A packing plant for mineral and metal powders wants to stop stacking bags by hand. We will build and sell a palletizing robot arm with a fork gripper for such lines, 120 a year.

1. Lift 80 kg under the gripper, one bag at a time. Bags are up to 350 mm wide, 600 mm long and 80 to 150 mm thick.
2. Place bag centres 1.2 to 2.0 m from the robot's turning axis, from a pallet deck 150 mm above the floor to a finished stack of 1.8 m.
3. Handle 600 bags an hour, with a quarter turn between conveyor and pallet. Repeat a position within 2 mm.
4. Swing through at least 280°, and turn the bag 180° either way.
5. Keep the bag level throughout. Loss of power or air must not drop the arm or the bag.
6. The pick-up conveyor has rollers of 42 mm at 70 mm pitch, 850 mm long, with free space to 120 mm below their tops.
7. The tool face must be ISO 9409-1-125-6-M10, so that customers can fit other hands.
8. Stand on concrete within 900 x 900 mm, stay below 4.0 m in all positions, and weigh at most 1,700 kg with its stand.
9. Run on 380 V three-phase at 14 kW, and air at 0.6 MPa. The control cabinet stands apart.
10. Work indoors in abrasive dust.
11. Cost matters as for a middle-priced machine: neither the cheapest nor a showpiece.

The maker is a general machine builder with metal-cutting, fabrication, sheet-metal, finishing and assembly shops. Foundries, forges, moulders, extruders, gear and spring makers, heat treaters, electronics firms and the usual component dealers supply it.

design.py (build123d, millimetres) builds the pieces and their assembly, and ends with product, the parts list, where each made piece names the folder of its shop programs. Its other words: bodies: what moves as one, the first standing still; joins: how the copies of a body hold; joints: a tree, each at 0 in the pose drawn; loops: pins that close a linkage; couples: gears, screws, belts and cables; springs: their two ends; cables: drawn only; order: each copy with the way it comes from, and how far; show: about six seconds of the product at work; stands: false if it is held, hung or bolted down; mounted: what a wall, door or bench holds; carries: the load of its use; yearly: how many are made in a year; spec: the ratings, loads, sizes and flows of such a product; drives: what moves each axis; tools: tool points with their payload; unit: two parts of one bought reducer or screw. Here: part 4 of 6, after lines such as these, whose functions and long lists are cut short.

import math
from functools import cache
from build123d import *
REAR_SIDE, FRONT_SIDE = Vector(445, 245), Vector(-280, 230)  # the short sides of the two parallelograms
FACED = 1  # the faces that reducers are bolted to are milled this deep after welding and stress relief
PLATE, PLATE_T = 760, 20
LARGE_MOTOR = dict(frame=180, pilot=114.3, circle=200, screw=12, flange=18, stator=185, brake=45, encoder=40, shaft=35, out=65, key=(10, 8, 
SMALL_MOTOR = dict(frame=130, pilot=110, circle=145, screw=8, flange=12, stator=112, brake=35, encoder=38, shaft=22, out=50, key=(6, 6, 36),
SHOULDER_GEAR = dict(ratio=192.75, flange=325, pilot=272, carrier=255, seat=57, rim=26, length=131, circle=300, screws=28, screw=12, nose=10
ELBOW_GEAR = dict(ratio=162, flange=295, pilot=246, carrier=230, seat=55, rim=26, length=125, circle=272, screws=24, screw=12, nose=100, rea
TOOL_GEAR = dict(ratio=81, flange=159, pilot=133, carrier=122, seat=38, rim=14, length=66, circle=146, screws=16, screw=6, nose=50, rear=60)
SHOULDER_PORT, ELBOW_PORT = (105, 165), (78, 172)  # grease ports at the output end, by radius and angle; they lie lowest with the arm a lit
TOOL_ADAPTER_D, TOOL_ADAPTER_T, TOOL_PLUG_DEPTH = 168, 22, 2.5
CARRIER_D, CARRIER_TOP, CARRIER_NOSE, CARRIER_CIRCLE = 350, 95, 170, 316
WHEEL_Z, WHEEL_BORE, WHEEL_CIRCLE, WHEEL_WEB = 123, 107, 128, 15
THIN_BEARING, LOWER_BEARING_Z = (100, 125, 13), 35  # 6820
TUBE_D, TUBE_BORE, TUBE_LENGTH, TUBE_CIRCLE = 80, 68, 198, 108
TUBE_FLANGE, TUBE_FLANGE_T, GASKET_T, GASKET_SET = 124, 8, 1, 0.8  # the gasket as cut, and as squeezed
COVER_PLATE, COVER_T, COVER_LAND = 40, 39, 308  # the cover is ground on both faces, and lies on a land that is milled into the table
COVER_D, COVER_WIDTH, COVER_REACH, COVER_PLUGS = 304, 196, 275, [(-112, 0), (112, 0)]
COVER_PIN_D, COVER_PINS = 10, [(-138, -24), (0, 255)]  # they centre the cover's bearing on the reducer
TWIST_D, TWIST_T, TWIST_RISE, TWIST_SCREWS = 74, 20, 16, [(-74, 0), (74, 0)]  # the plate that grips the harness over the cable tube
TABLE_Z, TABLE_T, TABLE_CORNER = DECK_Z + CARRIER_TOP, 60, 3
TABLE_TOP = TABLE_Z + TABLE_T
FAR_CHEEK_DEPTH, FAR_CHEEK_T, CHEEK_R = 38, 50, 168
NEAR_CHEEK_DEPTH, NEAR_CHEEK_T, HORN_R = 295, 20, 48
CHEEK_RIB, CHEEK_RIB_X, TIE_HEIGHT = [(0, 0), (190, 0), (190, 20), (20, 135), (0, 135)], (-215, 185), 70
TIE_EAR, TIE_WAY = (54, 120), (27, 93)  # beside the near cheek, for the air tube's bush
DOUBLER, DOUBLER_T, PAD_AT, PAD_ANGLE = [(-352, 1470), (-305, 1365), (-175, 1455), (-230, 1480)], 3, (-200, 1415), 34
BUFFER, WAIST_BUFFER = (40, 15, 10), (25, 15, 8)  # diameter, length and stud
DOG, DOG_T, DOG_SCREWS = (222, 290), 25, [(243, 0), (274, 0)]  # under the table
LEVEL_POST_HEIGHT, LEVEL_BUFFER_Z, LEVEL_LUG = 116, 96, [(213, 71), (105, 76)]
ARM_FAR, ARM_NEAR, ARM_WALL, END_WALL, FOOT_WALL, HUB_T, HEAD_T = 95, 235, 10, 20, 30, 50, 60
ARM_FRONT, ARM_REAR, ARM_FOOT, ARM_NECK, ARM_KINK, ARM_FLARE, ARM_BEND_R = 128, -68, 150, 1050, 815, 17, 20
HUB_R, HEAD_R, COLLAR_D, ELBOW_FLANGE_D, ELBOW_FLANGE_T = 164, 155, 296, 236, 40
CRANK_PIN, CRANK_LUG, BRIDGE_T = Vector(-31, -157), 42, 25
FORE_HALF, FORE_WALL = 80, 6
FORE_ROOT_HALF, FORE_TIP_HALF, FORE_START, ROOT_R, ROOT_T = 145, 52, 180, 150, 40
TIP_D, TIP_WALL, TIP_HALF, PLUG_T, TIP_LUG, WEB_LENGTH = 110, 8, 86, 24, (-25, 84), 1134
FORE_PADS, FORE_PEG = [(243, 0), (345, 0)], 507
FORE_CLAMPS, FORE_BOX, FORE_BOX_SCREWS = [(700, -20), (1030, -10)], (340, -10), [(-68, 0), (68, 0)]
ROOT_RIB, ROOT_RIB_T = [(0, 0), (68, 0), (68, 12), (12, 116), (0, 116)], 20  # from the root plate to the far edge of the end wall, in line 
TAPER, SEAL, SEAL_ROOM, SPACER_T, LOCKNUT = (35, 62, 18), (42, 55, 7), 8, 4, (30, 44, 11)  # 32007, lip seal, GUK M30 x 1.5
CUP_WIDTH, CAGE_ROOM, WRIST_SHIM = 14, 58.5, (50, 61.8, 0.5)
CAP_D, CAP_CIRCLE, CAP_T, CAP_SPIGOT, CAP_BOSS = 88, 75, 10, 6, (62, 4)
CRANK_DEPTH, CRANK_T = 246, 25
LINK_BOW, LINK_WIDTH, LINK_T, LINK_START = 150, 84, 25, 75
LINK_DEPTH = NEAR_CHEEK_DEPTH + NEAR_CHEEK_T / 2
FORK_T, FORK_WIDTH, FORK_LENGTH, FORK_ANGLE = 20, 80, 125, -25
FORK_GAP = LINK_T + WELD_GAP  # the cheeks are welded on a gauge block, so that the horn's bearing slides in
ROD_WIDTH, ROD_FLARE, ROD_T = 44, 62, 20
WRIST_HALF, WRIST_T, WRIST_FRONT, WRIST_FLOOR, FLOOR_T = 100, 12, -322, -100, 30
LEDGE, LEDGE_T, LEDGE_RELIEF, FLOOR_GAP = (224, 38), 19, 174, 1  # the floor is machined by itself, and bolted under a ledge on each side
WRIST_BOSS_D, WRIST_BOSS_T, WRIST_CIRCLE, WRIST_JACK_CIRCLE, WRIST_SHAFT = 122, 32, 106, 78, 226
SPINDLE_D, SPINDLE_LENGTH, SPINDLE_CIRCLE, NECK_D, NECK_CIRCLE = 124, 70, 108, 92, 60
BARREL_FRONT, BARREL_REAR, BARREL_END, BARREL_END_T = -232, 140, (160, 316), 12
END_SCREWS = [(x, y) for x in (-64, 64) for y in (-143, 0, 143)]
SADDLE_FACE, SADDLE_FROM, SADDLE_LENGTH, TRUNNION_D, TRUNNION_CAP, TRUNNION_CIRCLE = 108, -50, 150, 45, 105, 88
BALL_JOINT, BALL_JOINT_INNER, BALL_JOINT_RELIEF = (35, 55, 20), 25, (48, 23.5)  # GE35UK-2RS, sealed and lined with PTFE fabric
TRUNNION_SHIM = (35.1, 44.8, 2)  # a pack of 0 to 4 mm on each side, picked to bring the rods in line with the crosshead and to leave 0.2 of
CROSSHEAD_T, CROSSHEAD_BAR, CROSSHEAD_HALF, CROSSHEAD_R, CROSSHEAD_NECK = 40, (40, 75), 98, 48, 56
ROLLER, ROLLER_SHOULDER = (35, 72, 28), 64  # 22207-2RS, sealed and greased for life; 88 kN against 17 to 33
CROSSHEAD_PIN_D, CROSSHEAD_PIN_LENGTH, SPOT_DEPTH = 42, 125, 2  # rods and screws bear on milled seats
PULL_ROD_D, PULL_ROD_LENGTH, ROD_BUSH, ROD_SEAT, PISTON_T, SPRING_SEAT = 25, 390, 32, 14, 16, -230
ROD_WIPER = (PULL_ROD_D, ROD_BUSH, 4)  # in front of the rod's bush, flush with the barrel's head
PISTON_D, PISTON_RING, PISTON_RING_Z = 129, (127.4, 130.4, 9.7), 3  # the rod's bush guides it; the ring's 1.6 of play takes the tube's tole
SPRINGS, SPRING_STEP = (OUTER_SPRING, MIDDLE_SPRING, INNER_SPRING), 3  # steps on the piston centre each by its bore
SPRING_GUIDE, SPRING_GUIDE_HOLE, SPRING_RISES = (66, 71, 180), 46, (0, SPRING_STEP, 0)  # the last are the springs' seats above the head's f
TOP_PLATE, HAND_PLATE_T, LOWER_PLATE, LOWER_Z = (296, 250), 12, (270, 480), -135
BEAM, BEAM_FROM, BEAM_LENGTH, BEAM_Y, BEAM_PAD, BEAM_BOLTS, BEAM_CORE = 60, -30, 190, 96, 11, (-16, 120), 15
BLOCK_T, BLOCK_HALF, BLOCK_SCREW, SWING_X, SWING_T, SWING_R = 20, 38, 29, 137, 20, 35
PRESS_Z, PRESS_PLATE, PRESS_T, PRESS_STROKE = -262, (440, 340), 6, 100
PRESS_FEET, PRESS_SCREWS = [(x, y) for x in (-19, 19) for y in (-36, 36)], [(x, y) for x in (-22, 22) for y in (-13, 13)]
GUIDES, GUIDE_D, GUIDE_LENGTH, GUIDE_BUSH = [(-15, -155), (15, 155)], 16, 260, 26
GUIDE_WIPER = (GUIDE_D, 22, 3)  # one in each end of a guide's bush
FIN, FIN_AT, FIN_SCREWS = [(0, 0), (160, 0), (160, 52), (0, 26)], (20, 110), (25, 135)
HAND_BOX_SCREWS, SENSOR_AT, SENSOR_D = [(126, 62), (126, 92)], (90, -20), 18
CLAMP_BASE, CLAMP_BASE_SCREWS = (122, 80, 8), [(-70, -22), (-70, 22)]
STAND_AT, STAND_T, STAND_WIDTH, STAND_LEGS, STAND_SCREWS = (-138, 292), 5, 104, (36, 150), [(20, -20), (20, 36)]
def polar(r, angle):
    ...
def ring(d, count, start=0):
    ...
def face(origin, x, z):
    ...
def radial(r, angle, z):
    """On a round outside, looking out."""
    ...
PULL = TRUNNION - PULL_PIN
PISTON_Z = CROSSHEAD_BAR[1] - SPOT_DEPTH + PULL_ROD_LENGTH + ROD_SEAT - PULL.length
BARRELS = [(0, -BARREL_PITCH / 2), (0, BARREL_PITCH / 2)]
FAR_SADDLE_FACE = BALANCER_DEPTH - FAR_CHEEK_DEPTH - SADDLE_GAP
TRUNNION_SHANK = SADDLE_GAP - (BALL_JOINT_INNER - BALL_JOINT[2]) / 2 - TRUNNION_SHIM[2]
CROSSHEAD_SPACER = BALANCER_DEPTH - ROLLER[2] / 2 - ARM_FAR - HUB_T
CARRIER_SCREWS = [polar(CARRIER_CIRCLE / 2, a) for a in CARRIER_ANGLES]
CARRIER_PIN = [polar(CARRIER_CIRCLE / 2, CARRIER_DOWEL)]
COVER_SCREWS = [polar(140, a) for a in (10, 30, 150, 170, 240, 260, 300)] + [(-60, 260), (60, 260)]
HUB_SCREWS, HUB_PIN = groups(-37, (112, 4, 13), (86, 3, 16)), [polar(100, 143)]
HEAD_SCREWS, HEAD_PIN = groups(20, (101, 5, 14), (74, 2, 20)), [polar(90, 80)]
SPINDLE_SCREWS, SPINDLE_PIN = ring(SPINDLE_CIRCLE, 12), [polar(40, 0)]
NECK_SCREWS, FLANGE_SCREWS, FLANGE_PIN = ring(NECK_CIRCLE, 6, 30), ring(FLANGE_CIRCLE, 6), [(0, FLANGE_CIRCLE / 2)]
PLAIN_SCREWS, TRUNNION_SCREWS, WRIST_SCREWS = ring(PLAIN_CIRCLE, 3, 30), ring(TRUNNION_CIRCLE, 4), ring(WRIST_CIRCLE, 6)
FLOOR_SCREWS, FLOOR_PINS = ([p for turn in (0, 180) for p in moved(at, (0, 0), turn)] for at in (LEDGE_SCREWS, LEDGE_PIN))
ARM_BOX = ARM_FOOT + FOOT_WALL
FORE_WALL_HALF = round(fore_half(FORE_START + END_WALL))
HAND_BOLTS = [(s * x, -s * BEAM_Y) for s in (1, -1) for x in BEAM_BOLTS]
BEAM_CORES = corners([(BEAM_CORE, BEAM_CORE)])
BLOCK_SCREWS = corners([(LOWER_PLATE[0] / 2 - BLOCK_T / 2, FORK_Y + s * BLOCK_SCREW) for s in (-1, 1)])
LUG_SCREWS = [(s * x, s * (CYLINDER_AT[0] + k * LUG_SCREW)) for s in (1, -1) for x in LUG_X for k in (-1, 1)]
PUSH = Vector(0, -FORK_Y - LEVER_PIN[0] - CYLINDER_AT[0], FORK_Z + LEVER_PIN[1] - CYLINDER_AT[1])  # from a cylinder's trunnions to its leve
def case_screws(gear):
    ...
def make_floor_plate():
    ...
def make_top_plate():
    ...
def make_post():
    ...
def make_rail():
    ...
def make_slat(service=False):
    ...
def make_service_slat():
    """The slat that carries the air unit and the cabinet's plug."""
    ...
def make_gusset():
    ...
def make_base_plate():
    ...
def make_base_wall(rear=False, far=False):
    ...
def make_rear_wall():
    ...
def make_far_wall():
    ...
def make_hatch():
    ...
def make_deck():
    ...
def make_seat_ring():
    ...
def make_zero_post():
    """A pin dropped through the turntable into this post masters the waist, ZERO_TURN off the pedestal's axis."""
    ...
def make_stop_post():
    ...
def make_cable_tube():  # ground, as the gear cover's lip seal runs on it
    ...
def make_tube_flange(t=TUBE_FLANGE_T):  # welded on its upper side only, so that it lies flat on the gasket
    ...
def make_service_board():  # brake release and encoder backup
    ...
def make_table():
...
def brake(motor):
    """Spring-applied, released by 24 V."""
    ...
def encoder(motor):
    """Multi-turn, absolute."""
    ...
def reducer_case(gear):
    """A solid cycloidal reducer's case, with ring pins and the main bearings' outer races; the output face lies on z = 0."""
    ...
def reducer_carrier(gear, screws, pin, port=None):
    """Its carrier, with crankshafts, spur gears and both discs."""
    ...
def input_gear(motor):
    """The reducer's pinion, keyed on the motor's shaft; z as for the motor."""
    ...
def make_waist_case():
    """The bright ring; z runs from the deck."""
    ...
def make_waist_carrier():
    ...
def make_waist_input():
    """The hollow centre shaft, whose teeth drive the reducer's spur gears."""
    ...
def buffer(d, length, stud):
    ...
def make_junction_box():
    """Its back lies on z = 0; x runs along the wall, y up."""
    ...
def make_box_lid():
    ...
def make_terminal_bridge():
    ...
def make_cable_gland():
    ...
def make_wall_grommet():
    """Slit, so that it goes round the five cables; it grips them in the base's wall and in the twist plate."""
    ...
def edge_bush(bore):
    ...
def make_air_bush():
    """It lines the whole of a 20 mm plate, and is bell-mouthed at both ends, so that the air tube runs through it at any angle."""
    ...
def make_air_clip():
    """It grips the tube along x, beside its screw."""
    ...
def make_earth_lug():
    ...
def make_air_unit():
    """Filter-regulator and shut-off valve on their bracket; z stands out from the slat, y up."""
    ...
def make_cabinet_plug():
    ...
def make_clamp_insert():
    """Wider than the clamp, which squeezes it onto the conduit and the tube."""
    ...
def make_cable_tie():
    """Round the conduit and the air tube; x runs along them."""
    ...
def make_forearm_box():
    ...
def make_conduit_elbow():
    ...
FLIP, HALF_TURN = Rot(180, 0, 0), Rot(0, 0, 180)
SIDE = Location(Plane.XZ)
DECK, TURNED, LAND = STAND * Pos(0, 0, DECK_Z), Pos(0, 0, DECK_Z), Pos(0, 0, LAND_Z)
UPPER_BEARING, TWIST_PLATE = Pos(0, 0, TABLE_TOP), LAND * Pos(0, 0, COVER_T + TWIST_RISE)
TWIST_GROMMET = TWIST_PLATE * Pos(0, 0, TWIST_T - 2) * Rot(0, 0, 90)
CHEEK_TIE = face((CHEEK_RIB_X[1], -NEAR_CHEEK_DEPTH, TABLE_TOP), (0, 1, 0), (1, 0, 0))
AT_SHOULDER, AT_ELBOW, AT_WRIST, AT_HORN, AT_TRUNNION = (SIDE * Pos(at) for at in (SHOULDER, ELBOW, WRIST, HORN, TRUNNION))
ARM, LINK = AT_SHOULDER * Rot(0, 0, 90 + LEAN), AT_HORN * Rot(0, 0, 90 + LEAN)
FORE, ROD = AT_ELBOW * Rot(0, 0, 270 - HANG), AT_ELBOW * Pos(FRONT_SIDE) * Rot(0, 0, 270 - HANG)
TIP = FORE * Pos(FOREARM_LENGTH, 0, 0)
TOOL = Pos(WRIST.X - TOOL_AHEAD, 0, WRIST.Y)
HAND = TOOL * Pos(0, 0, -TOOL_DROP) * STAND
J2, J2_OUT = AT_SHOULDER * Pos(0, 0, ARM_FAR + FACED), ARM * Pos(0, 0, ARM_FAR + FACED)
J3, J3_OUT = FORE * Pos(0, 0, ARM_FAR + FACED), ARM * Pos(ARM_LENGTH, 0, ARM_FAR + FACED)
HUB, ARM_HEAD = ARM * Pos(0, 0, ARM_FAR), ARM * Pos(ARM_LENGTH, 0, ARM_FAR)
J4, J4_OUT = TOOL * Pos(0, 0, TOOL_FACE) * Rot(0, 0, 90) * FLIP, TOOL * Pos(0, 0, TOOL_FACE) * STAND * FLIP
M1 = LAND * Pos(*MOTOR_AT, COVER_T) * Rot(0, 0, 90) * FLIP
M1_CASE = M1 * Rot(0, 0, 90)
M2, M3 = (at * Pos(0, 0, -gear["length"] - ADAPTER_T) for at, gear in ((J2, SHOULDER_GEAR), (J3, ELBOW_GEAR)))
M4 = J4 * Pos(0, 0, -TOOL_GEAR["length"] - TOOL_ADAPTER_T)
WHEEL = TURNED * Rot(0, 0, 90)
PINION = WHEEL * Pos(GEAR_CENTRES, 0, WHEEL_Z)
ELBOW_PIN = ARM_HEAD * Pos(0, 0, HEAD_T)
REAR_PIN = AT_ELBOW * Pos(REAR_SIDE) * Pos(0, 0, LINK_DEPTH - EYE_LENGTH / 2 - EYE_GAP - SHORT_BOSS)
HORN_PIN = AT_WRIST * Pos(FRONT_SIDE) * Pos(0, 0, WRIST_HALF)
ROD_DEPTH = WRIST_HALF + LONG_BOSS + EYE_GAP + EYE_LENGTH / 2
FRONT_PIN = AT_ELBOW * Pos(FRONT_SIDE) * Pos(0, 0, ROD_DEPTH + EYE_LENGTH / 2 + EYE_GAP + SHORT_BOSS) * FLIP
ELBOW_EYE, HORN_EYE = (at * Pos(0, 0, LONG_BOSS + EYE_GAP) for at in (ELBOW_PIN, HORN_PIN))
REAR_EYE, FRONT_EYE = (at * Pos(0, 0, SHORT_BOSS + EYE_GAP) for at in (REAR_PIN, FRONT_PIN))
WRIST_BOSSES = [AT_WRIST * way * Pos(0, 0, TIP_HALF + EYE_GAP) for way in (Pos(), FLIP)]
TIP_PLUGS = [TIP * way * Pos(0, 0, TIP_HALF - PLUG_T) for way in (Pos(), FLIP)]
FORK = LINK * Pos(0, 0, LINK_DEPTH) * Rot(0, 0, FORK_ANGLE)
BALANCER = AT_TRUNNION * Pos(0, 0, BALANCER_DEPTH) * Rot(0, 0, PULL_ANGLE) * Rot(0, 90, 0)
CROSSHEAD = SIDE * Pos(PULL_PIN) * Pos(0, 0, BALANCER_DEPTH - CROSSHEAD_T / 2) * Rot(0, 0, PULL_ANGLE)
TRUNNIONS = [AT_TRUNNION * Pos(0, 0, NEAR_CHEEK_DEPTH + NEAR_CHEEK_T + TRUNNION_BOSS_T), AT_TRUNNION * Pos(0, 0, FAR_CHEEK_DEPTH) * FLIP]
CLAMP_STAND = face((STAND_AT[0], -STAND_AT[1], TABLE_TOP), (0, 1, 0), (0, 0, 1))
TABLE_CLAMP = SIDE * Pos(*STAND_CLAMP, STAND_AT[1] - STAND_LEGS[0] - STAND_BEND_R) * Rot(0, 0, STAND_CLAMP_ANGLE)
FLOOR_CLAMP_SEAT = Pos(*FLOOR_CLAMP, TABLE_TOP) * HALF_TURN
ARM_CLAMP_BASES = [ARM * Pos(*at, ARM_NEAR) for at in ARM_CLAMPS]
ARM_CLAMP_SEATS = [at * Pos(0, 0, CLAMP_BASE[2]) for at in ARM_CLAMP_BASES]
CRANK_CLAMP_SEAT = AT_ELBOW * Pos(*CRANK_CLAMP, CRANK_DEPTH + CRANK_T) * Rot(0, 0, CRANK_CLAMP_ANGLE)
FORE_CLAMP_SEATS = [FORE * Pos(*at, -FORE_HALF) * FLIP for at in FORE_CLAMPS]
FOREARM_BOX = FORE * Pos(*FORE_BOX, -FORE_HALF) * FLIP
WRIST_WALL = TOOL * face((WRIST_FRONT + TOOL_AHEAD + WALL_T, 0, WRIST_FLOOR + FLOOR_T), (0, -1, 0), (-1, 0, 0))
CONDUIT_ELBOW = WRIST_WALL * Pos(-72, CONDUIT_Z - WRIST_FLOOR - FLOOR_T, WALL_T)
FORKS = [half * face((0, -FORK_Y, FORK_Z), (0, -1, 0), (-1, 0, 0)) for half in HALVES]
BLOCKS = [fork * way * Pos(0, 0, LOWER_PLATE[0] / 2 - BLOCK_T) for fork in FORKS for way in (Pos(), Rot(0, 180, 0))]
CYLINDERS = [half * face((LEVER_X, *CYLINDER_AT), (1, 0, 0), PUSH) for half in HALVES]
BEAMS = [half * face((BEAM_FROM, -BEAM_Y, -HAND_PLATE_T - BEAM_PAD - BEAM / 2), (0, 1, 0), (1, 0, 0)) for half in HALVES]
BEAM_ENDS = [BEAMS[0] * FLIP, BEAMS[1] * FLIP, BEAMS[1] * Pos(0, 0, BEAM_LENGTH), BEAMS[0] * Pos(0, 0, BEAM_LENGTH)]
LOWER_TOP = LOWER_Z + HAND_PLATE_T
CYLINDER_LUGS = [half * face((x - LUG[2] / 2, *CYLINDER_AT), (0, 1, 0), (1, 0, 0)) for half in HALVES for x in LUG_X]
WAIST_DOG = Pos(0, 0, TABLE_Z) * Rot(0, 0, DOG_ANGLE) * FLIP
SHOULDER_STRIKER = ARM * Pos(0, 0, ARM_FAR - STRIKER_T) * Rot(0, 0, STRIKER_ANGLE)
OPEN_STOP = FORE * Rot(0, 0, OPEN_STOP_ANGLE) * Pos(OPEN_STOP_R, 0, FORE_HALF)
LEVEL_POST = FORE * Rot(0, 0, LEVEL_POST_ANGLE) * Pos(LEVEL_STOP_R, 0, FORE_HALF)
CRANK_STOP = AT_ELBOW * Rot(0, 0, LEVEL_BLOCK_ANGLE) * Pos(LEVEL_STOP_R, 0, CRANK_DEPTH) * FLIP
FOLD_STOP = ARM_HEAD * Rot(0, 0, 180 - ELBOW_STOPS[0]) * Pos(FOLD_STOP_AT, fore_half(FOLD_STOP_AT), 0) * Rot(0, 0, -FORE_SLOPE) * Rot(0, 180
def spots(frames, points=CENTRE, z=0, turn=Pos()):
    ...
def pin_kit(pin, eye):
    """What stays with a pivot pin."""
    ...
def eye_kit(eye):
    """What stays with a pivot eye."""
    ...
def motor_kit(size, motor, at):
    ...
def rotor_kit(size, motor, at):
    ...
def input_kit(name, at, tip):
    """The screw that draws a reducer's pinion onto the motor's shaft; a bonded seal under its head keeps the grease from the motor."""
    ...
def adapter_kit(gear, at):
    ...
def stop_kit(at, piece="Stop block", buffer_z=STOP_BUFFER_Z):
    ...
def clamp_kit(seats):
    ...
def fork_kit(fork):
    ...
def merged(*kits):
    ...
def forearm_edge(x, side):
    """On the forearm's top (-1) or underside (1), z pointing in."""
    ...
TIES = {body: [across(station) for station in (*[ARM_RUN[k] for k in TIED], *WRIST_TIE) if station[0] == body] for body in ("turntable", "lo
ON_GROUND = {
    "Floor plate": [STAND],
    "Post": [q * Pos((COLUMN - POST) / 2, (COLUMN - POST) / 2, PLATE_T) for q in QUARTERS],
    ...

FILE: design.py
ON_TURNTABLE = merged({
    "Table": [Pos(0, 0, TABLE_Z)],
    "Far cheek": [SIDE * Pos(0, 0, FAR_CHEEK_DEPTH)],
    "Near cheek": [SIDE * Pos(0, 0, NEAR_CHEEK_DEPTH)],
    "Horn ring": [AT_HORN * Pos(0, 0, NEAR_CHEEK_DEPTH)],
    "Trunnion boss": [AT_TRUNNION * Pos(0, 0, NEAR_CHEEK_DEPTH + NEAR_CHEEK_T)],
    "Cheek rib": [face((x, -FAR_CHEEK_DEPTH, TABLE_TOP), (0, 1, 0), (1, 0, 0)) for x in CHEEK_RIB_X],
    "Cheek tie": [CHEEK_TIE],
    "Air bush": spots(CHEEK_TIE, [TIE_WAY], PLATE_T),
    "Doubler": [SIDE * Pos(0, 0, FAR_CHEEK_DEPTH + FAR_CHEEK_T)],
    "Cheek pad": spots(SIDE, [PAD_AT], FAR_CHEEK_DEPTH + FAR_CHEEK_T, Rot(0, 0, PAD_ANGLE)),
    "Waist dog": [WAIST_DOG],
    "Dog screw": spots(WAIST_DOG, DOG_SCREWS, DOG_T - 17),
    "Waist carrier": [TURNED],
    "Waist carrier ring": [TURNED * Pos(0, 0, CARRIER_TOP + FACED + 5)],
    "Carrier dowel": spots(TURNED, CARRIER_PIN, CARRIER_TOP + FACED - 15),
    "Carrier screw": spots(LAND, CARRIER_SCREWS, -13),
    "Gear bearing outer": [TURNED * Pos(0, 0, LOWER_BEARING_Z), UPPER_BEARING],
    "Cover dowel": spots(LAND, COVER_PINS, -15),
    "Wave spring": [UPPER_BEARING * Pos(0, 0, THIN_BEARING[2])],
    "Gear cover": [LAND],
    "Tube seal": [LAND * Pos(0, 0, COVER_T - 12)],
    "Cover screw": spots(LAND, COVER_SCREWS, COVER_T),
    "Grease plug": spots(LAND, COVER_PLUGS, COVER_T),
    "Twist spacer": spots(LAND, TWIST_SCREWS, COVER_T),
    "Twist plate": [TWIST_PLATE],
    "Twist screw": spots(TWIST_PLATE, TWIST_SCREWS, TWIST_T),
    "Wall grommet": [TWIST_GROMMET],
    "Shoulder case": [J2],
    "Horn bearing outer": [AT_HORN * Pos(0, 0, NEAR_CHEEK_DEPTH)],
    "Trunnion": TRUNNIONS,
    "Trunnion shim": spots(TRUNNIONS, z=-TRUNNION_SHANK, turn=FLIP),
    "Trunnion bearing inner": spots(TRUNNIONS, z=-TRUNNION_SHANK - TRUNNION_SHIM[2], turn=FLIP),
    "Trunnion screw": spots(TRUNNIONS, TRUNNION_SCREWS, 3),
    "Clamp stand": [CLAMP_STAND],
    "Stand screw": spots(CLAMP_STAND, [(a, -b) for a, b in STAND_SCREWS], STAND_T),
    "Cable tie": TIES["turntable"],
}, motor_kit("Main", LARGE_MOTOR, M1_CASE), adapter_kit(SHOULDER_GEAR, J2), motor_kit("Main", LARGE_MOTOR, M2), clamp_kit([TABLE_CLAMP, FLOOR_CLAMP_SEAT]))
ON_WAIST_GEAR = {
    "Waist input": [WHEEL],
    "Gear bearing inner": [TURNED * Pos(0, 0, LOWER_BEARING_Z), UPPER_BEARING],
    "Centre gear": [WHEEL * Pos(0, 0, WHEEL_Z)],
    "Gear screw": spots(WHEEL, ring(WHEEL_CIRCLE, 6), WHEEL_Z + WHEEL_WEB),
}
ON_WAIST_ROTOR = merged(rotor_kit("Main", LARGE_MOTOR, M1), {"Pinion": [PINION], "Pinion screw": [PINION * face((0, LARGE_MOTOR["shaft"] / 2 + 10, 50), (1, 0, 0), (0, 1, 0))]})
ON_SHOULDER_ROTOR = merged(rotor_kit("Main", LARGE_MOTOR, M2), {"Shoulder input": [M2]}, input_kit("Input", M2, LARGE_MOTOR["out"] + 40))
ON_ELBOW_ROTOR = merged(rotor_kit("Main", LARGE_MOTOR, M3), {"Elbow input": [M3]}, input_kit("Input", M3, LARGE_MOTOR["out"] + 40))
ON_TOOL_ROTOR = merged(rotor_kit("Tool", SMALL_MOTOR, M4), {"Tool input": [M4]}, input_kit("Tool input", M4, SMALL_MOTOR["out"] + 18))
ARM_MIDDLE = (ARM_FAR + ARM_NEAR) / 2
ON_LOWER_ARM = merged({
    "Arm side": [ARM * Pos(0, 0, z) for z in (ARM_FAR, ARM_NEAR - ARM_WALL)],
    "Arm front web": [ARM * face((0, ARM_FRONT - ARM_WALL, ARM_MIDDLE), (1, 0, 0), (0, 1, 0))],
    "Arm rear web": [ARM * face((ARM_BOX, ARM_REAR + ARM_WALL, ARM_MIDDLE), (1, 0, 0), (0, -1, 0))],
    "Arm foot wall": [ARM * face((ARM_FOOT, 0, 0), (0, 1, 0), (1, 0, 0))],
    "Arm neck wall": [ARM * face((ARM_NECK - END_WALL, 0, 0), (0, 1, 0), (1, 0, 0))],
    "Hub": [HUB],
    "Bridge": [ARM * Pos(0, 0, ARM_NEAR - BRIDGE_T)],
    "Bridge rib": [ARM * face((0, 0, ARM_NEAR), (1, 0, 0), (0, -1, 0))],
    "Head": [ARM_HEAD],
    "Head collar": [ELBOW_PIN],
    "Striker": [SHOULDER_STRIKER],
    "Buffer": [SHOULDER_STRIKER * at for at in striker_faces()],
    "Shoulder carrier": [J2_OUT],
    "Elbow carrier": [J3_OUT],
    "Carrier dowel": spots(J2_OUT, HUB_PIN, -15) + spots(J3_OUT, HEAD_PIN, -15),
    "Hub screw": spots(HUB, HUB_SCREWS, HUB_T - 13),
    "Grease plug": spots(HUB, [polar(*SHOULDER_PORT)], HUB_T) + spots(ELBOW_PIN, [polar(*ELBOW_PORT)], ELBOW_FLANGE_T),
    "Elbow flange": [ELBOW_PIN],
    "Head screw": spots(ELBOW_PIN, HEAD_SCREWS, ELBOW_FLANGE_T - 13),
    "Long pin": [ELBOW_PIN],
    "Crosshead pin": [ARM * Pos(CRANK_PIN) * Pos(0, 0, ARM_NEAR)],
    "Crosshead spacer": [HUB * Pos(CRANK_PIN) * Pos(0, 0, HUB_T)],
    "Crosshead bearing inner": [HUB * Pos(CRANK_PIN) * Pos(0, 0, HUB_T + CROSSHEAD_SPACER)],
    "Cable tie": TIES["lower arm"],
    "Keeper screw": spots(ARM * Pos(CRANK_PIN), PLAIN_SCREWS, ARM_NEAR + 6),
    "Clamp base": ARM_CLAMP_BASES,
    "Clamp base screw": spots(ARM_CLAMP_SEATS, CLAMP_BASE_SCREWS),
}, pin_kit(ELBOW_PIN, ELBOW_EYE), clamp_kit(ARM_CLAMP_SEATS), stop_kit(FOLD_STOP))
ON_FOREARM = merged({
    "Forearm far side": [FORE * Pos(0, 0, -FORE_HALF)],
    "Forearm side": [FORE * Pos(0, 0, FORE_HALF - FORE_WALL)],
    "Forearm web": [forearm_edge(FORE_START + END_WALL + 0.5, side) for side in (-1, 1)],
    "Forearm wall": [FORE * face((FORE_START, 0, 0), (0, 1, 0), (1, 0, 0))],
    "Forearm root": [FORE * Pos(0, 0, FORE_HALF - ROOT_T)],
    "Root rib": [FORE * face((FORE_START, y, FORE_HALF - ROOT_T), (-1, 0, 0), (0, -1, 0)) for y in (FORE_WALL_HALF, ROOT_RIB_T - FORE_WALL_HALF)],
    "Tip tube": [TIP],
    "Tip plug": TIP_PLUGS,
    "Forearm pad": spots(FORE, FORE_PADS, FORE_HALF),
    "Cable peg": [forearm_edge(FORE_PEG, -1) * FLIP],
    "Elbow case": [J3],
    "Wrist shaft": [TIP],
    "Tip screw": [at * face((TAPER[0] / 2 + 35, 0, PLUG_T / 2), (0, 1, 0), (1, 0, 0)) for at in TIP_PLUGS],
    "Seal sleeve": spots(TIP_PLUGS, z=PLUG_T),
    "Bearing cone": spots(WRIST_BOSSES, z=WRIST_BOSS_T - CAP_SPIGOT, turn=FLIP),
    "Forearm box": [FOREARM_BOX],
    "Small box screw": spots(FOREARM_BOX, FORE_BOX_SCREWS, 4),
}, adapter_kit(ELBOW_GEAR, J3), motor_kit("Main", LARGE_MOTOR, M3), clamp_kit(FORE_CLAMP_SEATS), stop_kit(OPEN_STOP), stop_kit(LEVEL_POST, "Level post", LEVEL_BUFFER_Z))
ON_CRANK = merged({
    "Crank plate": [AT_ELBOW * Pos(0, 0, CRANK_DEPTH)],
    "Rear boss": [REAR_PIN],
    "Front boss": [FRONT_PIN],
    "Level block": [CRANK_STOP],
    "Short pin": [REAR_PIN, FRONT_PIN],
    "Cable tie": TIES["crank"],
}, eye_kit(ELBOW_EYE), pin_kit(REAR_PIN, REAR_EYE), pin_kit(FRONT_PIN, FRONT_EYE), clamp_kit([CRANK_CLAMP_SEAT]))
ON_REAR_LINK = merged({
    "Link bar": [LINK * Pos(0, 0, LINK_DEPTH - LINK_T / 2)],
    "Fork cheek": [FORK * Pos(0, 0, z) for z in (-FORK_GAP / 2 - FORK_T, FORK_GAP / 2)],
    "Horn bearing inner": [FORK * Pos(0, 0, -LINK_T / 2)],
    "Fork pin": [FORK * Pos(0, 0, FORK_GAP / 2 + FORK_T)],
    "Grease nipple": [FORK * Pos(0, 0, FORK_GAP / 2 + FORK_T + 6)],
    "Keeper screw": spots(FORK, PLAIN_SCREWS, FORK_GAP / 2 + FORK_T + 6),
}, eye_kit(REAR_EYE))
ON_FRONT_ROD = merged({"Rod bar": [ROD * Pos(0, 0, ROD_DEPTH - ROD_T / 2)]}, eye_kit(FRONT_EYE), eye_kit(HORN_EYE))
TOOL_REAR = J4 * Pos(0, 0, -TOOL_GEAR["length"])
ON_WRIST = merged({
    "Wrist floor": [TOOL * Pos(0, 0, WRIST_FLOOR)],
    "Wrist side": [AT_WRIST * Pos(0, 0, WRIST_HALF)],
    "Wrist far side": [AT_WRIST * Pos(0, 0, -WRIST_HALF - WRIST_T)],
    "Horn tie": [AT_WRIST * Pos(FRONT_SIDE)],
    "Wrist wall": [WRIST_WALL],
    "Wrist ledge": [TOOL * Pos(0, 0, WRIST_FLOOR + FLOOR_T + LEDGE_T) * way * Rot(0, 180, 0) for way in (Pos(), HALF_TURN)],
    "Floor dowel": spots(TOOL, FLOOR_PINS, WRIST_FLOOR + FLOOR_T - 12),
    "Floor screw": spots(TOOL, FLOOR_SCREWS, WRIST_FLOOR + 11, FLIP),
    "Wrist skirt": [TOOL * Pos(0, 0, WRIST_FLOOR) * FLIP],
    "Wrist boss": WRIST_BOSSES,
    "Horn boss": [HORN_PIN],
    "Long pin": [HORN_PIN],
    "Pivot seal": WRIST_BOSSES,
    "Bearing cup": spots(WRIST_BOSSES, z=WRIST_BOSS_T - CAP_SPIGOT, turn=FLIP),
    "Wrist shim": spots(WRIST_BOSSES, z=WRIST_BOSS_T - CAP_SPIGOT),
    "Wrist cap": spots(WRIST_BOSSES, z=WRIST_BOSS_T),
    "Cap screw": spots(WRIST_BOSSES, WRIST_SCREWS, WRIST_BOSS_T + CAP_T),
    "Jack hole screw": spots(WRIST_BOSSES, ring(WRIST_JACK_CIRCLE, 3), WRIST_BOSS_T + CAP_T),
    "Tool case": [J4],
    "Tool case ring": [TOOL_REAR * Pos(0, 0, 5.4)],
    "Tool adapter": [TOOL_REAR],
    "Tool input seal": [TOOL_REAR * Pos(0, 0, 7 - TOOL_ADAPTER_T)],
    "Tool case screw": spots(TOOL_REAR, case_screws(TOOL_GEAR), 7 - TOOL_ADAPTER_T, FLIP),
    "Grease plug": [TOOL_REAR * radial(TOOL_ADAPTER_D / 2, 90, -TOOL_PLUG_DEPTH)],
    "Conduit elbow": [CONDUIT_ELBOW],
    "Cable tie": TIES["wrist"],
}, pin_kit(HORN_PIN, HORN_EYE), motor_kit("Tool", SMALL_MOTOR, M4))

ON_BALANCER = {
    "Barrel": spots(BALANCER, BARRELS),
    "Barrel head": spots(BALANCER, BARRELS, BARREL_FRONT),
    "Rod bush": spots(BALANCER, BARRELS, BARREL_FRONT - 24),
    "Rod wiper": spots(BALANCER, BARRELS, BARREL_FRONT - 24 - ROD_WIPER[2]),
    "Saddle": [BALANCER * HALF_TURN * Pos(0, 0, SADDLE_FROM)],
    "Far saddle": [BALANCER * Pos(0, 0, SADDLE_FROM)],
    "Trunnion bearing outer": [BALANCER * face((way * (out - BALL_JOINT[2]), 0, 0), (0, 1, 0), (way, 0, 0)) for way, out in ((-1, SADDLE_FACE), (1, FAR_SADDLE_FACE))],
    "Barrel flange": [BALANCER * Pos(0, 0, BARREL_REAR - BARREL_END_T)],
    "Spring guide": spots(BALANCER, BARRELS, SPRING_SEAT - SPRING_STEP),
    "Outer spring": spots(BALANCER, BARRELS, SPRING_SEAT + SPRING_RISES[0]),
    "Middle spring": spots(BALANCER, BARRELS, SPRING_SEAT + SPRING_RISES[1]),
    "Inner spring": spots(BALANCER, BARRELS, SPRING_SEAT + SPRING_RISES[2]),
    "Barrel cover": [BALANCER * Pos(0, 0, BARREL_REAR)],
    "Barrel screw": spots(BALANCER, END_SCREWS, BARREL_REAR + BARREL_END_T),
    "Jack plug": spots(BALANCER, BARRELS, BARREL_REAR + BARREL_END_T),
}
ON_PISTONS = {
    "Crosshead": [CROSSHEAD],
    "Crosshead bearing outer": [CROSSHEAD * Pos(0, 0, (CROSSHEAD_T - ROLLER[2]) / 2)],
    "Pull rod": spots(BALANCER, BARRELS, PISTON_Z - ROD_SEAT - PULL_ROD_LENGTH),
    "Piston": spots(BALANCER, BARRELS, PISTON_Z),
    "Piston ring": spots(BALANCER, BARRELS, PISTON_Z + PISTON_RING_Z),
    "Piston screw": spots(BALANCER, BARRELS, PISTON_Z),
    "Crosshead screw": spots(BALANCER, BARRELS, CROSSHEAD_BAR[0] + SPOT_DEPTH - PULL.length, FLIP),
}
ON_GRIPPER = {
    "Tool carrier": [J4_OUT],
    "Grease plug": [J4_OUT * Pos(0, 0, 7)],
    "Spindle dowel": spots(J4_OUT, SPINDLE_PIN, -10),
    "Spindle": [J4_OUT],
    "Spindle screw": spots(J4_OUT, SPINDLE_SCREWS, SPINDLE_LENGTH),
    "Tool flange": [HAND * Rot(0, 180, 0)],
    "Neck screw": spots(HAND * FLIP, NECK_SCREWS, -19),
    "Flange dowel": spots(HAND, FLANGE_PIN, -10),
    "Centring ring": [HAND],
    "Hand plate": [HAND * Pos(0, 0, -HAND_PLATE_T)],
    "Flange screw": spots(HAND, FLANGE_SCREWS, -HAND_PLATE_T, FLIP),
    "Beam pad": spots(HAND, HAND_BOLTS, -HAND_PLATE_T - BEAM_PAD),
    "Beam": BEAMS,
    "Beam cap": BEAM_ENDS[:3],
    "Valve block": BEAM_ENDS[3:],
    "Beam screw": spots(BEAM_ENDS, BEAM_CORES, 6),
    "Beam post": spots(HAND, HAND_BOLTS, LOWER_TOP),
    "Frame bolt": spots(HAND, HAND_BOLTS, LOWER_Z, FLIP),
    "Frame nut": spots(HAND, HAND_BOLTS),
    "Lower plate": [HAND * Pos(0, 0, LOWER_Z)],
    "Bearing block": BLOCKS,
    "Fork bearing outer": spots(BLOCKS, z=BLOCK_T - 12),
    "Block screw": spots(HAND, BLOCK_SCREWS, LOWER_TOP),
    "Cylinder lug": CYLINDER_LUGS,
    "Lug bush": CYLINDER_LUGS,
    "Lug screw": spots(HAND, LUG_SCREWS, LOWER_Z, FLIP),
    "Press cylinder": [HAND * Pos(0, 0, LOWER_TOP)],
    "Press foot screw": spots(HAND, PRESS_FEET, LOWER_TOP + 10),
    "Guide bush": spots(HAND, GUIDES, LOWER_TOP),
    "Guide wiper": [HAND * Pos(*at, LOWER_TOP + z) for at in GUIDES for z in (-22, 12 - GUIDE_WIPER[2])],
    "Hand box": [HAND],
    "Small box screw": spots(HAND, HAND_BOX_SCREWS, 4),
}
ON_NEAR_FORK, ON_FAR_FORK = (fork_kit(fork) for fork in FORKS)
ON_NEAR_BARREL, ON_FAR_BARREL = ({"Cylinder barrel": [at]} for at in CYLINDERS)
ON_NEAR_ROD, ON_FAR_ROD = ({"Cylinder rod": [at], "Clevis screw": [at * face((20, 0, PUSH.length), (0, 1, 0), (1, 0, 0))]} for at in CYLINDERS)
ON_PRESS = {
    "Press slide": [HAND * Pos(0, 0, LOWER_TOP)],
    "Press plate": [HAND * Pos(0, 0, PRESS_Z - PRESS_T)],
    "Press screw": spots(HAND, PRESS_SCREWS, PRESS_Z - PRESS_T, FLIP),
    "Guide rod": spots(HAND, GUIDES, PRESS_Z),
    "Guide screw": spots(HAND, GUIDES, PRESS_Z - PRESS_T, FLIP),
    "Press fin": [HAND * face((FIN_AT[0], FIN_AT[1] + 5, PRESS_Z), (1, 0, 0), (0, -1, 0))],
    "Fin screw": spots(HAND, [(FIN_AT[0] + x, FIN_AT[1]) for x in FIN_SCREWS], PRESS_Z - PRESS_T, FLIP),
    "Bag sensor": spots(HAND, [SENSOR_AT], PRESS_Z),
}
BODIES = {
    "ground": ON_GROUND, "turntable": ON_TURNTABLE, "waist gear": ON_WAIST_GEAR, "waist rotor": ON_WAIST_ROTOR, "shoulder rotor": ON_SHOULDER_ROTOR, "lower arm": ON_LOWER_ARM,
    "forearm": ON_FOREARM, "elbow rotor": ON_ELBOW_ROTOR, "crank": ON_CRANK, "rear link": ON_REAR_LINK, "front rod": ON_FRONT_ROD, "wrist": ON_WRIST, "tool rotor": ON_TOOL_ROTOR,
    "balancer": ON_BALANCER, "pistons": ON_PISTONS, "gripper": ON_GRIPPER, "near fork": ON_NEAR_FORK, "far fork": ON_FAR_FORK, "near barrel": ON_NEAR_BARREL,
    "far barrel": ON_FAR_BARREL, "near rod": ON_NEAR_ROD, "far rod": ON_FAR_ROD, "press": ON_PRESS,
}

if __name__ == "__main__":
    assembly = Compound(children=[
        ON_GROUND["Floor plate"][0] * make_floor_plate(),  # Floor plate
        *[at * make_post() for at in ON_GROUND["Post"]],  # Post
        *[at * make_rail() for at in ON_GROUND["Rail"]],  # Rail
        ON_GROUND["Service slat"][0] * make_service_slat(),  # Service slat
        *[at * make_slat() for at in ON_GROUND["Slat"]],  # Slat
        ON_GROUND["Top plate"][0] * make_top_plate(),  # Top plate
        *[at * make_gusset() for at in ON_GROUND["Gusset"]],  # Gusset
        *[at * sleeve(21, 37, 3) for at in ON_GROUND["Anchor washer"]],  # Anchor washer
        *[at * hex_bolt(PLATE_T + 3) for at in ON_GROUND["Anchor"]],  # Anchor
        *[at * dowel(16, 36) for at in ON_GROUND["Seat dowel"]],  # Seat dowel
        ON_GROUND["Base plate"][0] * make_base_plate(),  # Base plate
        ON_GROUND["Rear wall"][0] * make_rear_wall(),  # Rear wall
        ON_GROUND["Far wall"][0] * make_far_wall(),  # Far wall
        *[at * make_base_wall() for at in ON_GROUND["Base wall"]],  # Base wall
        ON_GROUND["Hatch"][0] * make_hatch(),  # Hatch
        *[at * screw(6, 12) for at in ON_GROUND["Hatch screw"]],  # Hatch screw
        *[at * make_air_bush() for at in ON_GROUND["Air bush"]],  # Air bush
        ON_GROUND["Air clip"][0] * make_air_clip(),  # Air clip
        ON_GROUND["Clip screw"][0] * screw(6, 12),  # Clip screw
        ON_GROUND["Deck"][0] * make_deck(),  # Deck
        ON_GROUND["Seat ring"][0] * make_seat_ring(),  # Seat ring
        ON_GROUND["Zero post"][0] * make_zero_post(),  # Zero post
        ON_GROUND["Stop post"][0] * make_stop_post(),  # Stop post
        *[at * buffer(*WAIST_BUFFER) for at in ON_GROUND["Waist buffer"]],  # Waist buffer
        *[at * screw(20, 45) for at in ON_GROUND["Corner bolt"]],  # Corner bolt
        *[at * make_blanking_plug() for at in ON_GROUND["Blanking plug"]],  # Blanking plug
        *[at * set_screw(10, 10) for at in ON_GROUND["Grease plug"]],  # Grease plug
        *[at * sleeve(21, 37, 3) for at in ON_GROUND["Seat washer"]],  # Seat washer
        *[at * hex_bolt(70) for at in ON_GROUND["Seat bolt"]],  # Seat bolt
        *[at * nut(20) for at in ON_GROUND["Seat nut"]],  # Seat nut
        ON_GROUND["Cable tube"][0] * make_cable_tube(),  # Cable tube
        ON_GROUND["Tube gasket"][0] * make_tube_flange(GASKET_T),  # Tube gasket
        ON_GROUND["Tube flange"][0] * make_tube_flange(),  # Tube flange
        *[at * edge_bush(TUBE_BORE) for at in ON_GROUND["Tube bush"]],  # Tube bush
        *[at * screw(6, 16) for at in ON_GROUND["Tube screw"]],  # Tube screw
        ON_GROUND["Waist case"][0] * make_waist_case(),  # Waist case
        ON_GROUND["Waist case ring"][0] * o_ring(395, 3),  # Waist case ring
        *[at * screw(12, 55) for at in ON_GROUND["Waist case screw"]],  # Waist case screw
        ON_GROUND["Junction box"][0] * make_junction_box(),  # Junction box
        *[at * screw(6, 16) for at in ON_GROUND["Box screw"]],  # Box screw
        ON_GROUND["Earth lug"][0] * make_earth_lug(),  # Earth lug
        ON_GROUND["Earth screw"][0] * screw(6, 16),  # Earth screw
        ON_GROUND["Wall grommet"][0] * make_wall_grommet(),  # Wall grommet
        ON_GROUND["Service board"][0] * make_service_board(),  # Service board
        *[at * screw(3, 8) for at in ON_GROUND["Board screw"]],  # Board screw
        ON_GROUND["Terminal bridge"][0] * make_terminal_bridge(),  # Terminal bridge
        *[at * screw(4, 10) for at in ON_GROUND["Terminal screw"]],  # Terminal screw
        *[at * make_cable_gland() for at in ON_GROUND["Cable gland"]],  # Cable gland
        ON_GROUND["Box lid"][0] * make_box_lid(),  # Box lid
        *[at * screw(4, 25) for at in ON_GROUND["Lid screw"]],  # Lid screw
        ON_GROUND["Air unit"][0] * make_air_unit(),  # Air unit
        ON_GROUND["Cabinet plug"][0] * make_cabinet_plug(),  # Cabinet plug
        *[at * screw(6, 10) for at in ON_GROUND["Slat screw"]],  # Slat screw
        ON_TURNTABLE["Table"][0] * make_table(),  # Table
        ON_TURNTABLE["Far cheek"][0] * make_far_cheek(),  # Far cheek
        ON_TURNTABLE["Near cheek"][0] * make_near_cheek(),  # Near cheek
        ON_TURNTABLE["Horn ring"][0] * make_horn_ring(),  # Horn ring
        ON_TURNTABLE["Trunnion boss"][0] * make_trunnion_boss(),  # Trunnion boss
        *[at * make_cheek_rib() for at in ON_TURNTABLE["Cheek rib"]],  # Cheek rib
        ON_TURNTABLE["Cheek tie"][0] * make_cheek_tie(),  # Cheek tie
        ON_TURNTABLE["Air bush"][0] * make_air_bush(),  # Air bush
        ON_TURNTABLE["Doubler"][0] * make_doubler(),  # Doubler
        ON_TURNTABLE["Cheek pad"][0] * make_cheek_pad(),  # Cheek pad
        ON_TURNTABLE["Waist dog"][0] * make_waist_dog(),  # Waist dog
        *[at * screw(16, 30) for at in ON_TURNTABLE["Dog screw"]],  # Dog screw
        ON_TURNTABLE["Waist carrier"][0] * make_waist_carrier(),  # Waist carrier
        ON_TURNTABLE["Waist carrier ring"][0] * o_ring(165, 3),  # Waist carrier ring
        ON_TURNTABLE["Carrier dowel"][0] * dowel(12, 30),  # Carrier dowel
        *[at * screw(12, 70) for at in ON_TURNTABLE["Carrier screw"]],  # Carrier screw
        *[at * thin_ring(True) for at in ON_TURNTABLE["Gear bearing outer"]],  # Gear bearing outer
        *[at * dowel(COVER_PIN_D, 30) for at in ON_TURNTABLE["Cover dowel"]],  # Cover dowel
        ON_TURNTABLE["Wave spring"][0] * make_wave_spring(),  # Wave spring
        ON_TURNTABLE["Gear cover"][0] * make_gear_cover(),  # Gear cover
        ON_TURNTABLE["Tube seal"][0] * lip_seal(TUBE_D, 100, 10),  # Tube seal
        *[at * screw(8, 55) for at in ON_TURNTABLE["Cover screw"]],  # Cover screw
        *[at * set_screw(10, 10) for at in ON_TURNTABLE["Grease plug"]],  # Grease plug
        *[at * sleeve(8.4, 18, TWIST_RISE) for at in ON_TURNTABLE["Twist spacer"]],  # Twist spacer
        ON_TURNTABLE["Twist plate"][0] * make_twist_plate(),  # Twist plate
        *[at * screw(8, 50) for at in ON_TURNTABLE["Twist screw"]],  # Twist screw
        ON_TURNTABLE["Wall grommet"][0] * make_wall_grommet(),  # Wall grommet
        ON_TURNTABLE["Shoulder case"][0] * reducer_case(SHOULDER_GEAR),  # Shoulder case
        ON_TURNTABLE["Horn bearing outer"][0] * ball_ring(35, 55, NEAR_CHEEK_T, True),  # Horn bearing outer
        *[at * make_trunnion() for at in ON_TURNTABLE["Trunnion"]],  # Trunnion
        *[at * sleeve(*TRUNNION_SHIM) for at in ON_TURNTABLE["Trunnion shim"]],  # Trunnion shim
        *[at * ball_ring(*BALL_JOINT[:2], BALL_JOINT_INNER, False) for at in ON_TURNTABLE["Trunnion bearing inner"]],  # Trunnion bearing inner
        *[at * screw(6, 12) for at in ON_TURNTABLE["Trunnion screw"]],  # Trunnion screw
        ON_TURNTABLE["Clamp stand"][0] * make_clamp_stand(),  # Clamp stand
        *[at * screw(8, 20) for at in ON_TURNTABLE["Stand screw"]],  # Stand screw
        ON_TURNTABLE["Cable tie"][0] * make_cable_tie(),  # Cable tie
        *[at * stator(LARGE_MOTOR) for at in ON_TURNTABLE["Main stator"]],  # Main stator
        *[at * brake(LARGE_MOTOR) for at in ON_TURNTABLE["Main brake"]],  # Main brake
        *[at * encoder(LARGE_MOTOR) for at in ON_TURNTABLE["Main encoder"]],  # Main encoder
        *[at * screw(12, 40) for at in ON_TURNTABLE["Main motor screw"]],  # Main motor screw
        *[at * screw(12, 50) for at in ON_TURNTABLE["Case screw"]],  # Case screw
        ON_TURNTABLE["Adapter ring"][0] * o_ring(179, 3),  # Adapter ring
        ON_TURNTABLE["Motor adapter"][0] * make_motor_adapter(),  # Motor adapter
        ON_TURNTABLE["Input seal"][0] * lip_seal(55, 72, 8),  # Input seal
        *[at * screw(10, 50) for at in ON_TURNTABLE["Adapter screw"]],  # Adapter screw
        *[at * make_clamp_insert() for at in ON_TURNTABLE["Clamp insert"]],  # Clamp insert
        *[at * make_cable_clamp() for at in ON_TURNTABLE["Cable clamp"]],  # Cable clamp
        *[at * screw(5, 8) for at in ON_TURNTABLE["Clamp screw"]],  # Clamp screw
        ON_WAIST_GEAR["Waist input"][0] * make_waist_input(),  # Waist input
        *[at * thin_ring(False) for at in ON_WAIST_GEAR["Gear bearing inner"]],  # Gear bearing inner
        ON_WAIST_GEAR["Centre gear"][0] * make_centre_gear(),  # Centre gear
        *[at * screw(8, 25) for at in ON_WAIST_GEAR["Gear screw"]],  # Gear screw
        ON_WAIST_ROTOR["Main rotor"][0] * rotor(LARGE_MOTOR),  # Main rotor
        ON_WAIST_ROTOR["Main key"][0] * key(*LARGE_MOTOR["key"]),  # Main key
        ON_WAIST_ROTOR["Pinion"][0] * make_pinion(),  # Pinion
        ON_WAIST_ROTOR["Pinion screw"][0] * set_screw(8, 10),  # Pinion screw
        ON_SHOULDER_ROTOR["Main rotor"][0] * rotor(LARGE_MOTOR),  # Main rotor
        ON_SHOULDER_ROTOR["Main key"][0] * key(*LARGE_MOTOR["key"]),  # Main key
        ON_SHOULDER_ROTOR["Shoulder input"][0] * input_gear(LARGE_MOTOR),  # Shoulder input
        ON_SHOULDER_ROTOR["Input washer"][0] * sleeve(8.7, 14, 1),  # Input washer
        ON_SHOULDER_ROTOR["Input screw"][0] * screw(8, 60),  # Input screw
        *[at * make_arm_side() for at in ON_LOWER_ARM["Arm side"]],  # Arm side
        ON_LOWER_ARM["Arm front web"][0] * make_arm_front_web(),  # Arm front web
        ON_LOWER_ARM["Arm rear web"][0] * make_arm_rear_web(),  # Arm rear web
        ON_LOWER_ARM["Arm foot wall"][0] * make_arm_foot_wall(),  # Arm foot wall
        ON_LOWER_ARM["Arm neck wall"][0] * make_arm_neck_wall(),  # Arm neck wall
        ON_LOWER_ARM["Hub"][0] * make_hub(),  # Hub
        ON_LOWER_ARM["Bridge"][0] * make_bridge(),  # Bridge
        ON_LOWER_ARM["Bridge rib"][0] * make_bridge_rib(),  # Bridge rib
        ON_LOWER_ARM["Head"][0] * make_head(),  # Head
        ON_LOWER_ARM["Head collar"][0] * make_head_collar(),  # Head collar
        ON_LOWER_ARM["Striker"][0] * make_striker(),  # Striker
        *[at * buffer(*BUFFER) for at in ON_LOWER_ARM["Buffer"]],  # Buffer
        ON_LOWER_ARM["Shoulder carrier"][0] * reducer_carrier(SHOULDER_GEAR, HUB_SCREWS, HUB_PIN, SHOULDER_PORT),  # Shoulder carrier
        ON_LOWER_ARM["Elbow carrier"][0] * reducer_carrier(ELBOW_GEAR, HEAD_SCREWS, HEAD_PIN, ELBOW_PORT),  # Elbow carrier
        *[at * dowel(12, 30) for at in ON_LOWER_ARM["Carrier dowel"]],  # Carrier dowel
        *[at * screw(12, 60) for at in ON_LOWER_ARM["Hub screw"]],  # Hub screw
        *[at * set_screw(10, 10) for at in ON_LOWER_ARM["Grease plug"]],  # Grease plug
        ON_LOWER_ARM["Elbow flange"][0] * make_elbow_flange(),  # Elbow flange
        *[at * screw(12, 110) for at in ON_LOWER_ARM["Head screw"]],  # Head screw
        ON_LOWER_ARM["Long pin"][0] * make_long_pin(),  # Long pin
        ON_LOWER_ARM["Crosshead pin"][0] * make_crosshead_pin(),  # Crosshead pin
        ON_LOWER_ARM["Crosshead spacer"][0] * make_crosshead_spacer(),  # Crosshead spacer
        ON_LOWER_ARM["Crosshead bearing inner"][0] * ball_ring(*ROLLER, False),  # Crosshead bearing inner
        *[at * make_cable_tie() for at in ON_LOWER_ARM["Cable tie"]],  # Cable tie
        *[at * screw(6, 20) for at in ON_LOWER_ARM["Keeper screw"]],  # Keeper screw
        *[at * make_clamp_base() for at in ON_LOWER_ARM["Clamp base"]],  # Clamp base
        *[at * screw(8, 16) for at in ON_LOWER_ARM["Clamp base screw"]],  # Clamp base screw
        *[at * screw(8, 20) for at in ON_LOWER_ARM["Pin screw"]],  # Pin screw
        *[at * make_bearing_cone() for at in ON_LOWER_ARM["Bearing cone"]],  # Bearing cone
        ON_LOWER_ARM["Locknut"][0] * make_locknut(),  # Locknut
        *[at * make_clamp_insert() for at in ON_LOWER_ARM["Clamp insert"]],  # Clamp insert
        *[at * make_cable_clamp() for at in ON_LOWER_ARM["Cable clamp"]],  # Cable clamp
        *[at * screw(5, 8) for at in ON_LOWER_ARM["Clamp screw"]],  # Clamp screw
        ON_LOWER_ARM["Stop block"][0] * make_stop_block(),  # Stop block
        ON_FOREARM["Forearm far side"][0] * make_forearm_far_side(),  # Forearm far side
        ON_FOREARM["Forearm side"][0] * make_forearm_side(),  # Forearm side
        *[at * make_forearm_web() for at in ON_FOREARM["Forearm web"]],  # Forearm web
        ON_FOREARM["Forearm wall"][0] * make_forearm_wall(),  # Forearm wall
        ON_FOREARM["Forearm root"][0] * make_forearm_root(),  # Forearm root
        *[at * make_root_rib() for at in ON_FOREARM["Root rib"]],  # Root rib
        ON_FOREARM["Tip tube"][0] * make_tip_tube(),  # Tip tube
        *[at * make_tip_plug() for at in ON_FOREARM["Tip plug"]],  # Tip plug
        *[at * make_forearm_pad() for at in ON_FOREARM["Forearm pad"]],  # Forearm pad
        ON_FOREARM["Cable peg"][0] * make_cable_peg(),  # Cable peg
        ON_FOREARM["Elbow case"][0] * reducer_case(ELBOW_GEAR),  # Elbow case
        ON_FOREARM["Wrist shaft"][0] * make_wrist_shaft(),  # Wrist shaft
        *[at * set_screw(10, 35) for at in ON_FOREARM["Tip screw"]],  # Tip screw
        *[at * make_seal_sleeve() for at in ON_FOREARM["Seal sleeve"]],  # Seal sleeve
        *[at * make_bearing_cone() for at in ON_FOREARM["Bearing cone"]],  # Bearing cone
        ON_FOREARM["Forearm box"][0] * make_forearm_box(),  # Forearm box
        *[at * screw(5, 12) for at in ON_FOREARM["Small box screw"]],  # Small box screw
        *[at * screw(12, 50) for at in ON_FOREARM["Case screw"]],  # Case screw
        ON_FOREARM["Adapter ring"][0] * o_ring(179, 3),  # Adapter ring
        ON_FOREARM["Motor adapter"][0] * make_motor_adapter(),  # Motor adapter
        ON_FOREARM["Input seal"][0] * lip_seal(55, 72, 8),  # Input seal
        *[at * set_screw(10, 10) for at in ON_FOREARM["Grease plug"]],  # Grease plug
        *[at * screw(10, 50) for at in ON_FOREARM["Adapter screw"]],  # Adapter screw
        ON_FOREARM["Main stator"][0] * stator(LARGE_MOTOR),  # Main stator
        ON_FOREARM["Main brake"][0] * brake(LARGE_MOTOR),  # Main brake
        ON_FOREARM["Main encoder"][0] * encoder(LARGE_MOTOR),  # Main encoder
        *[at * screw(12, 40) for at in ON_FOREARM["Main motor screw"]],  # Main motor screw
        *[at * make_clamp_insert() for at in ON_FOREARM["Clamp insert"]],  # Clamp insert
        *[at * make_cable_clamp() for at in ON_FOREARM["Cable clamp"]],  # Cable clamp
        *[at * screw(5, 8) for at in ON_FOREARM["Clamp screw"]],  # Clamp screw
        ON_FOREARM["Stop block"][0] * make_stop_block(),  # Stop block
        *[at * buffer(*BUFFER) for at in ON_FOREARM["Buffer"]],  # Buffer
        ON_FOREARM["Level post"][0] * make_level_post(),  # Level post
        ON_ELBOW_ROTOR["Main rotor"][0] * rotor(LARGE_MOTOR),  # Main rotor
        ON_ELBOW_ROTOR["Main key"][0] * key(*LARGE_MOTOR["key"]),  # Main key
        ON_ELBOW_ROTOR["Elbow input"][0] * input_gear(LARGE_MOTOR),  # Elbow input
        ON_ELBOW_ROTOR["Input washer"][0] * sleeve(8.7, 14, 1),  # Input washer
        ON_ELBOW_ROTOR["Input screw"][0] * screw(8, 60),  # Input screw
        ON_CRANK["Crank plate"][0] * make_crank_plate(),  # Crank plate
        ON_CRANK["Rear boss"][0] * make_rear_boss(),  # Rear boss
        ON_CRANK["Front boss"][0] * make_front_boss(),  # Front boss
        ON_CRANK["Level block"][0] * make_level_block(),  # Level block
        *[at * make_short_pin() for at in ON_CRANK["Short pin"]],  # Short pin
        ON_CRANK["Cable tie"][0] * make_cable_tie(),  # Cable tie
        ON_CRANK["Eye"][0] * make_eye(),  # Eye
        ON_CRANK["Pivot seal"][0] * lip_seal(*SEAL),  # Pivot seal
        *[at * make_bearing_cup() for at in ON_CRANK["Bearing cup"]],  # Bearing cup
        ON_CRANK["Bearing spacer"][0] * make_bearing_spacer(),  # Bearing spacer
        ON_CRANK["Pivot cap"][0] * make_pivot_cap(),  # Pivot cap
        *[at * screw(6, 20) for at in ON_CRANK["Cap screw"]],  # Cap screw
        *[at * screw(8, 20) for at in ON_CRANK["Pin screw"]],  # Pin screw
        *[at * make_bearing_cone() for at in ON_CRANK["Bearing cone"]],  # Bearing cone
        *[at * make_locknut() for at in ON_CRANK["Locknut"]],  # Locknut
        ON_CRANK["Clamp insert"][0] * make_clamp_insert(),  # Clamp insert
        ON_CRANK["Cable clamp"][0] * make_cable_clamp(),  # Cable clamp
        *[at * screw(5, 8) for at in ON_CRANK["Clamp screw"]],  # Clamp screw
        ON_REAR_LINK["Link bar"][0] * make_link_bar(),  # Link bar
        *[at * make_fork_cheek() for at in ON_REAR_LINK["Fork cheek"]],  # Fork cheek
        ON_REAR_LINK["Horn bearing inner"][0] * ball_ring(35, 55, LINK_T, False),  # Horn bearing inner
        ON_REAR_LINK["Fork pin"][0] * make_fork_pin(),  # Fork pin
        ON_REAR_LINK["Grease nipple"][0] * make_grease_nipple(),  # Grease nipple
        *[at * screw(6, 20) for at in ON_REAR_LINK["Keeper screw"]],  # Keeper screw
        ON_REAR_LINK["Eye"][0] * make_eye(),  # Eye
        ON_REAR_LINK["Pivot seal"][0] * lip_seal(*SEAL),  # Pivot seal
        *[at * make_bearing_cup() for at in ON_REAR_LINK["Bearing cup"]],  # Bearing cup
        ON_REAR_LINK["Bearing spacer"][0] * make_bearing_spacer(),  # Bearing spacer
        ON_REAR_LINK["Pivot cap"][0] * make_pivot_cap(),  # Pivot cap
        *[at * screw(6, 20) for at in ON_REAR_LINK["Cap screw"]],  # Cap screw
        ON_FRONT_ROD["Rod bar"][0] * make_rod_bar(),  # Rod bar
        *[at * make_eye() for at in ON_FRONT_ROD["Eye"]],  # Eye
        *[at * lip_seal(*SEAL) for at in ON_FRONT_ROD["Pivot seal"]],  # Pivot seal
        *[at * make_bearing_cup() for at in ON_FRONT_ROD["Bearing cup"]],  # Bearing cup
        *[at * make_bearing_spacer() for at in ON_FRONT_ROD["Bearing spacer"]],  # Bearing spacer
        *[at * make_pivot_cap() for at in ON_FRONT_ROD["Pivot cap"]],  # Pivot cap
        *[at * screw(6, 20) for at in ON_FRONT_ROD["Cap screw"]],  # Cap screw
        ON_WRIST["Wrist floor"][0] * make_wrist_floor(),  # Wrist floor
        ON_WRIST["Wrist side"][0] * make_wrist_side(),  # Wrist side
        ON_WRIST["Wrist far side"][0] * make_wrist_far_side(),  # Wrist far side
        ON_WRIST["Horn tie"][0] * make_horn_tie(),  # Horn tie
        ON_WRIST["Wrist wall"][0] * make_wrist_wall(),  # Wrist wall
        *[at * make_wrist_ledge() for at in ON_WRIST["Wrist ledge"]],  # Wrist ledge
        *[at * dowel(8, 24) for at in ON_WRIST["Floor dowel"]],  # Floor dowel

        *[at * screw(10, 35) for at in ON_WRIST["Floor screw"]],  # Floor screw
        ON_WRIST["Wrist skirt"][0] * make_wrist_skirt(),  # Wrist skirt
        *[at * make_wrist_boss() for at in ON_WRIST["Wrist boss"]],  # Wrist boss
        ON_WRIST["Horn boss"][0] * make_horn_boss(),  # Horn boss
        ON_WRIST["Long pin"][0] * make_long_pin(),  # Long pin
        *[at * lip_seal(*SEAL) for at in ON_WRIST["Pivot seal"]],  # Pivot seal
        *[at * make_bearing_cup() for at in ON_WRIST["Bearing cup"]],  # Bearing cup
        *[at * sleeve(*WRIST_SHIM) for at in ON_WRIST["Wrist shim"]],  # Wrist shim
        *[at * make_wrist_cap() for at in ON_WRIST["Wrist cap"]],  # Wrist cap
        *[at * screw(6, 20) for at in ON_WRIST["Cap screw"]],  # Cap screw
        *[at * screw(6, 8) for at in ON_WRIST["Jack hole screw"]],  # Jack hole screw
        ON_WRIST["Tool case"][0] * reducer_case(TOOL_GEAR),  # Tool case
        ON_WRIST["Tool case ring"][0] * o_ring(129.8, 2),  # Tool case ring
        ON_WRIST["Tool adapter"][0] * make_tool_adapter(),  # Tool adapter
        ON_WRIST["Tool input seal"][0] * lip_seal(35, 50, 7),  # Tool input seal
        *[at * screw(6, 55) for at in ON_WRIST["Tool case screw"]],  # Tool case screw
        ON_WRIST["Grease plug"][0] * set_screw(10, 10),  # Grease plug
        ON_WRIST["Conduit elbow"][0] * make_conduit_elbow(),  # Conduit elbow
        *[at * make_cable_tie() for at in ON_WRIST["Cable tie"]],  # Cable tie
        *[at * screw(8, 20) for at in ON_WRIST["Pin screw"]],  # Pin screw
        *[at * make_bearing_cone() for at in ON_WRIST["Bearing cone"]],  # Bearing cone
        ON_WRIST["Locknut"][0] * make_locknut(),  # Locknut
        ON_WRIST["Tool stator"][0] * stator(SMALL_MOTOR),  # Tool stator
        ON_WRIST["Tool brake"][0] * brake(SMALL_MOTOR),  # Tool brake
        ON_WRIST["Tool encoder"][0] * encoder(SMALL_MOTOR),  # Tool encoder
        *[at * screw(8, 25) for at in ON_WRIST["Tool motor screw"]],  # Tool motor screw
        ON_TOOL_ROTOR["Tool rotor"][0] * rotor(SMALL_MOTOR),  # Tool rotor
        ON_TOOL_ROTOR["Tool key"][0] * key(*SMALL_MOTOR["key"]),  # Tool key
        ON_TOOL_ROTOR["Tool input"][0] * input_gear(SMALL_MOTOR),  # Tool input
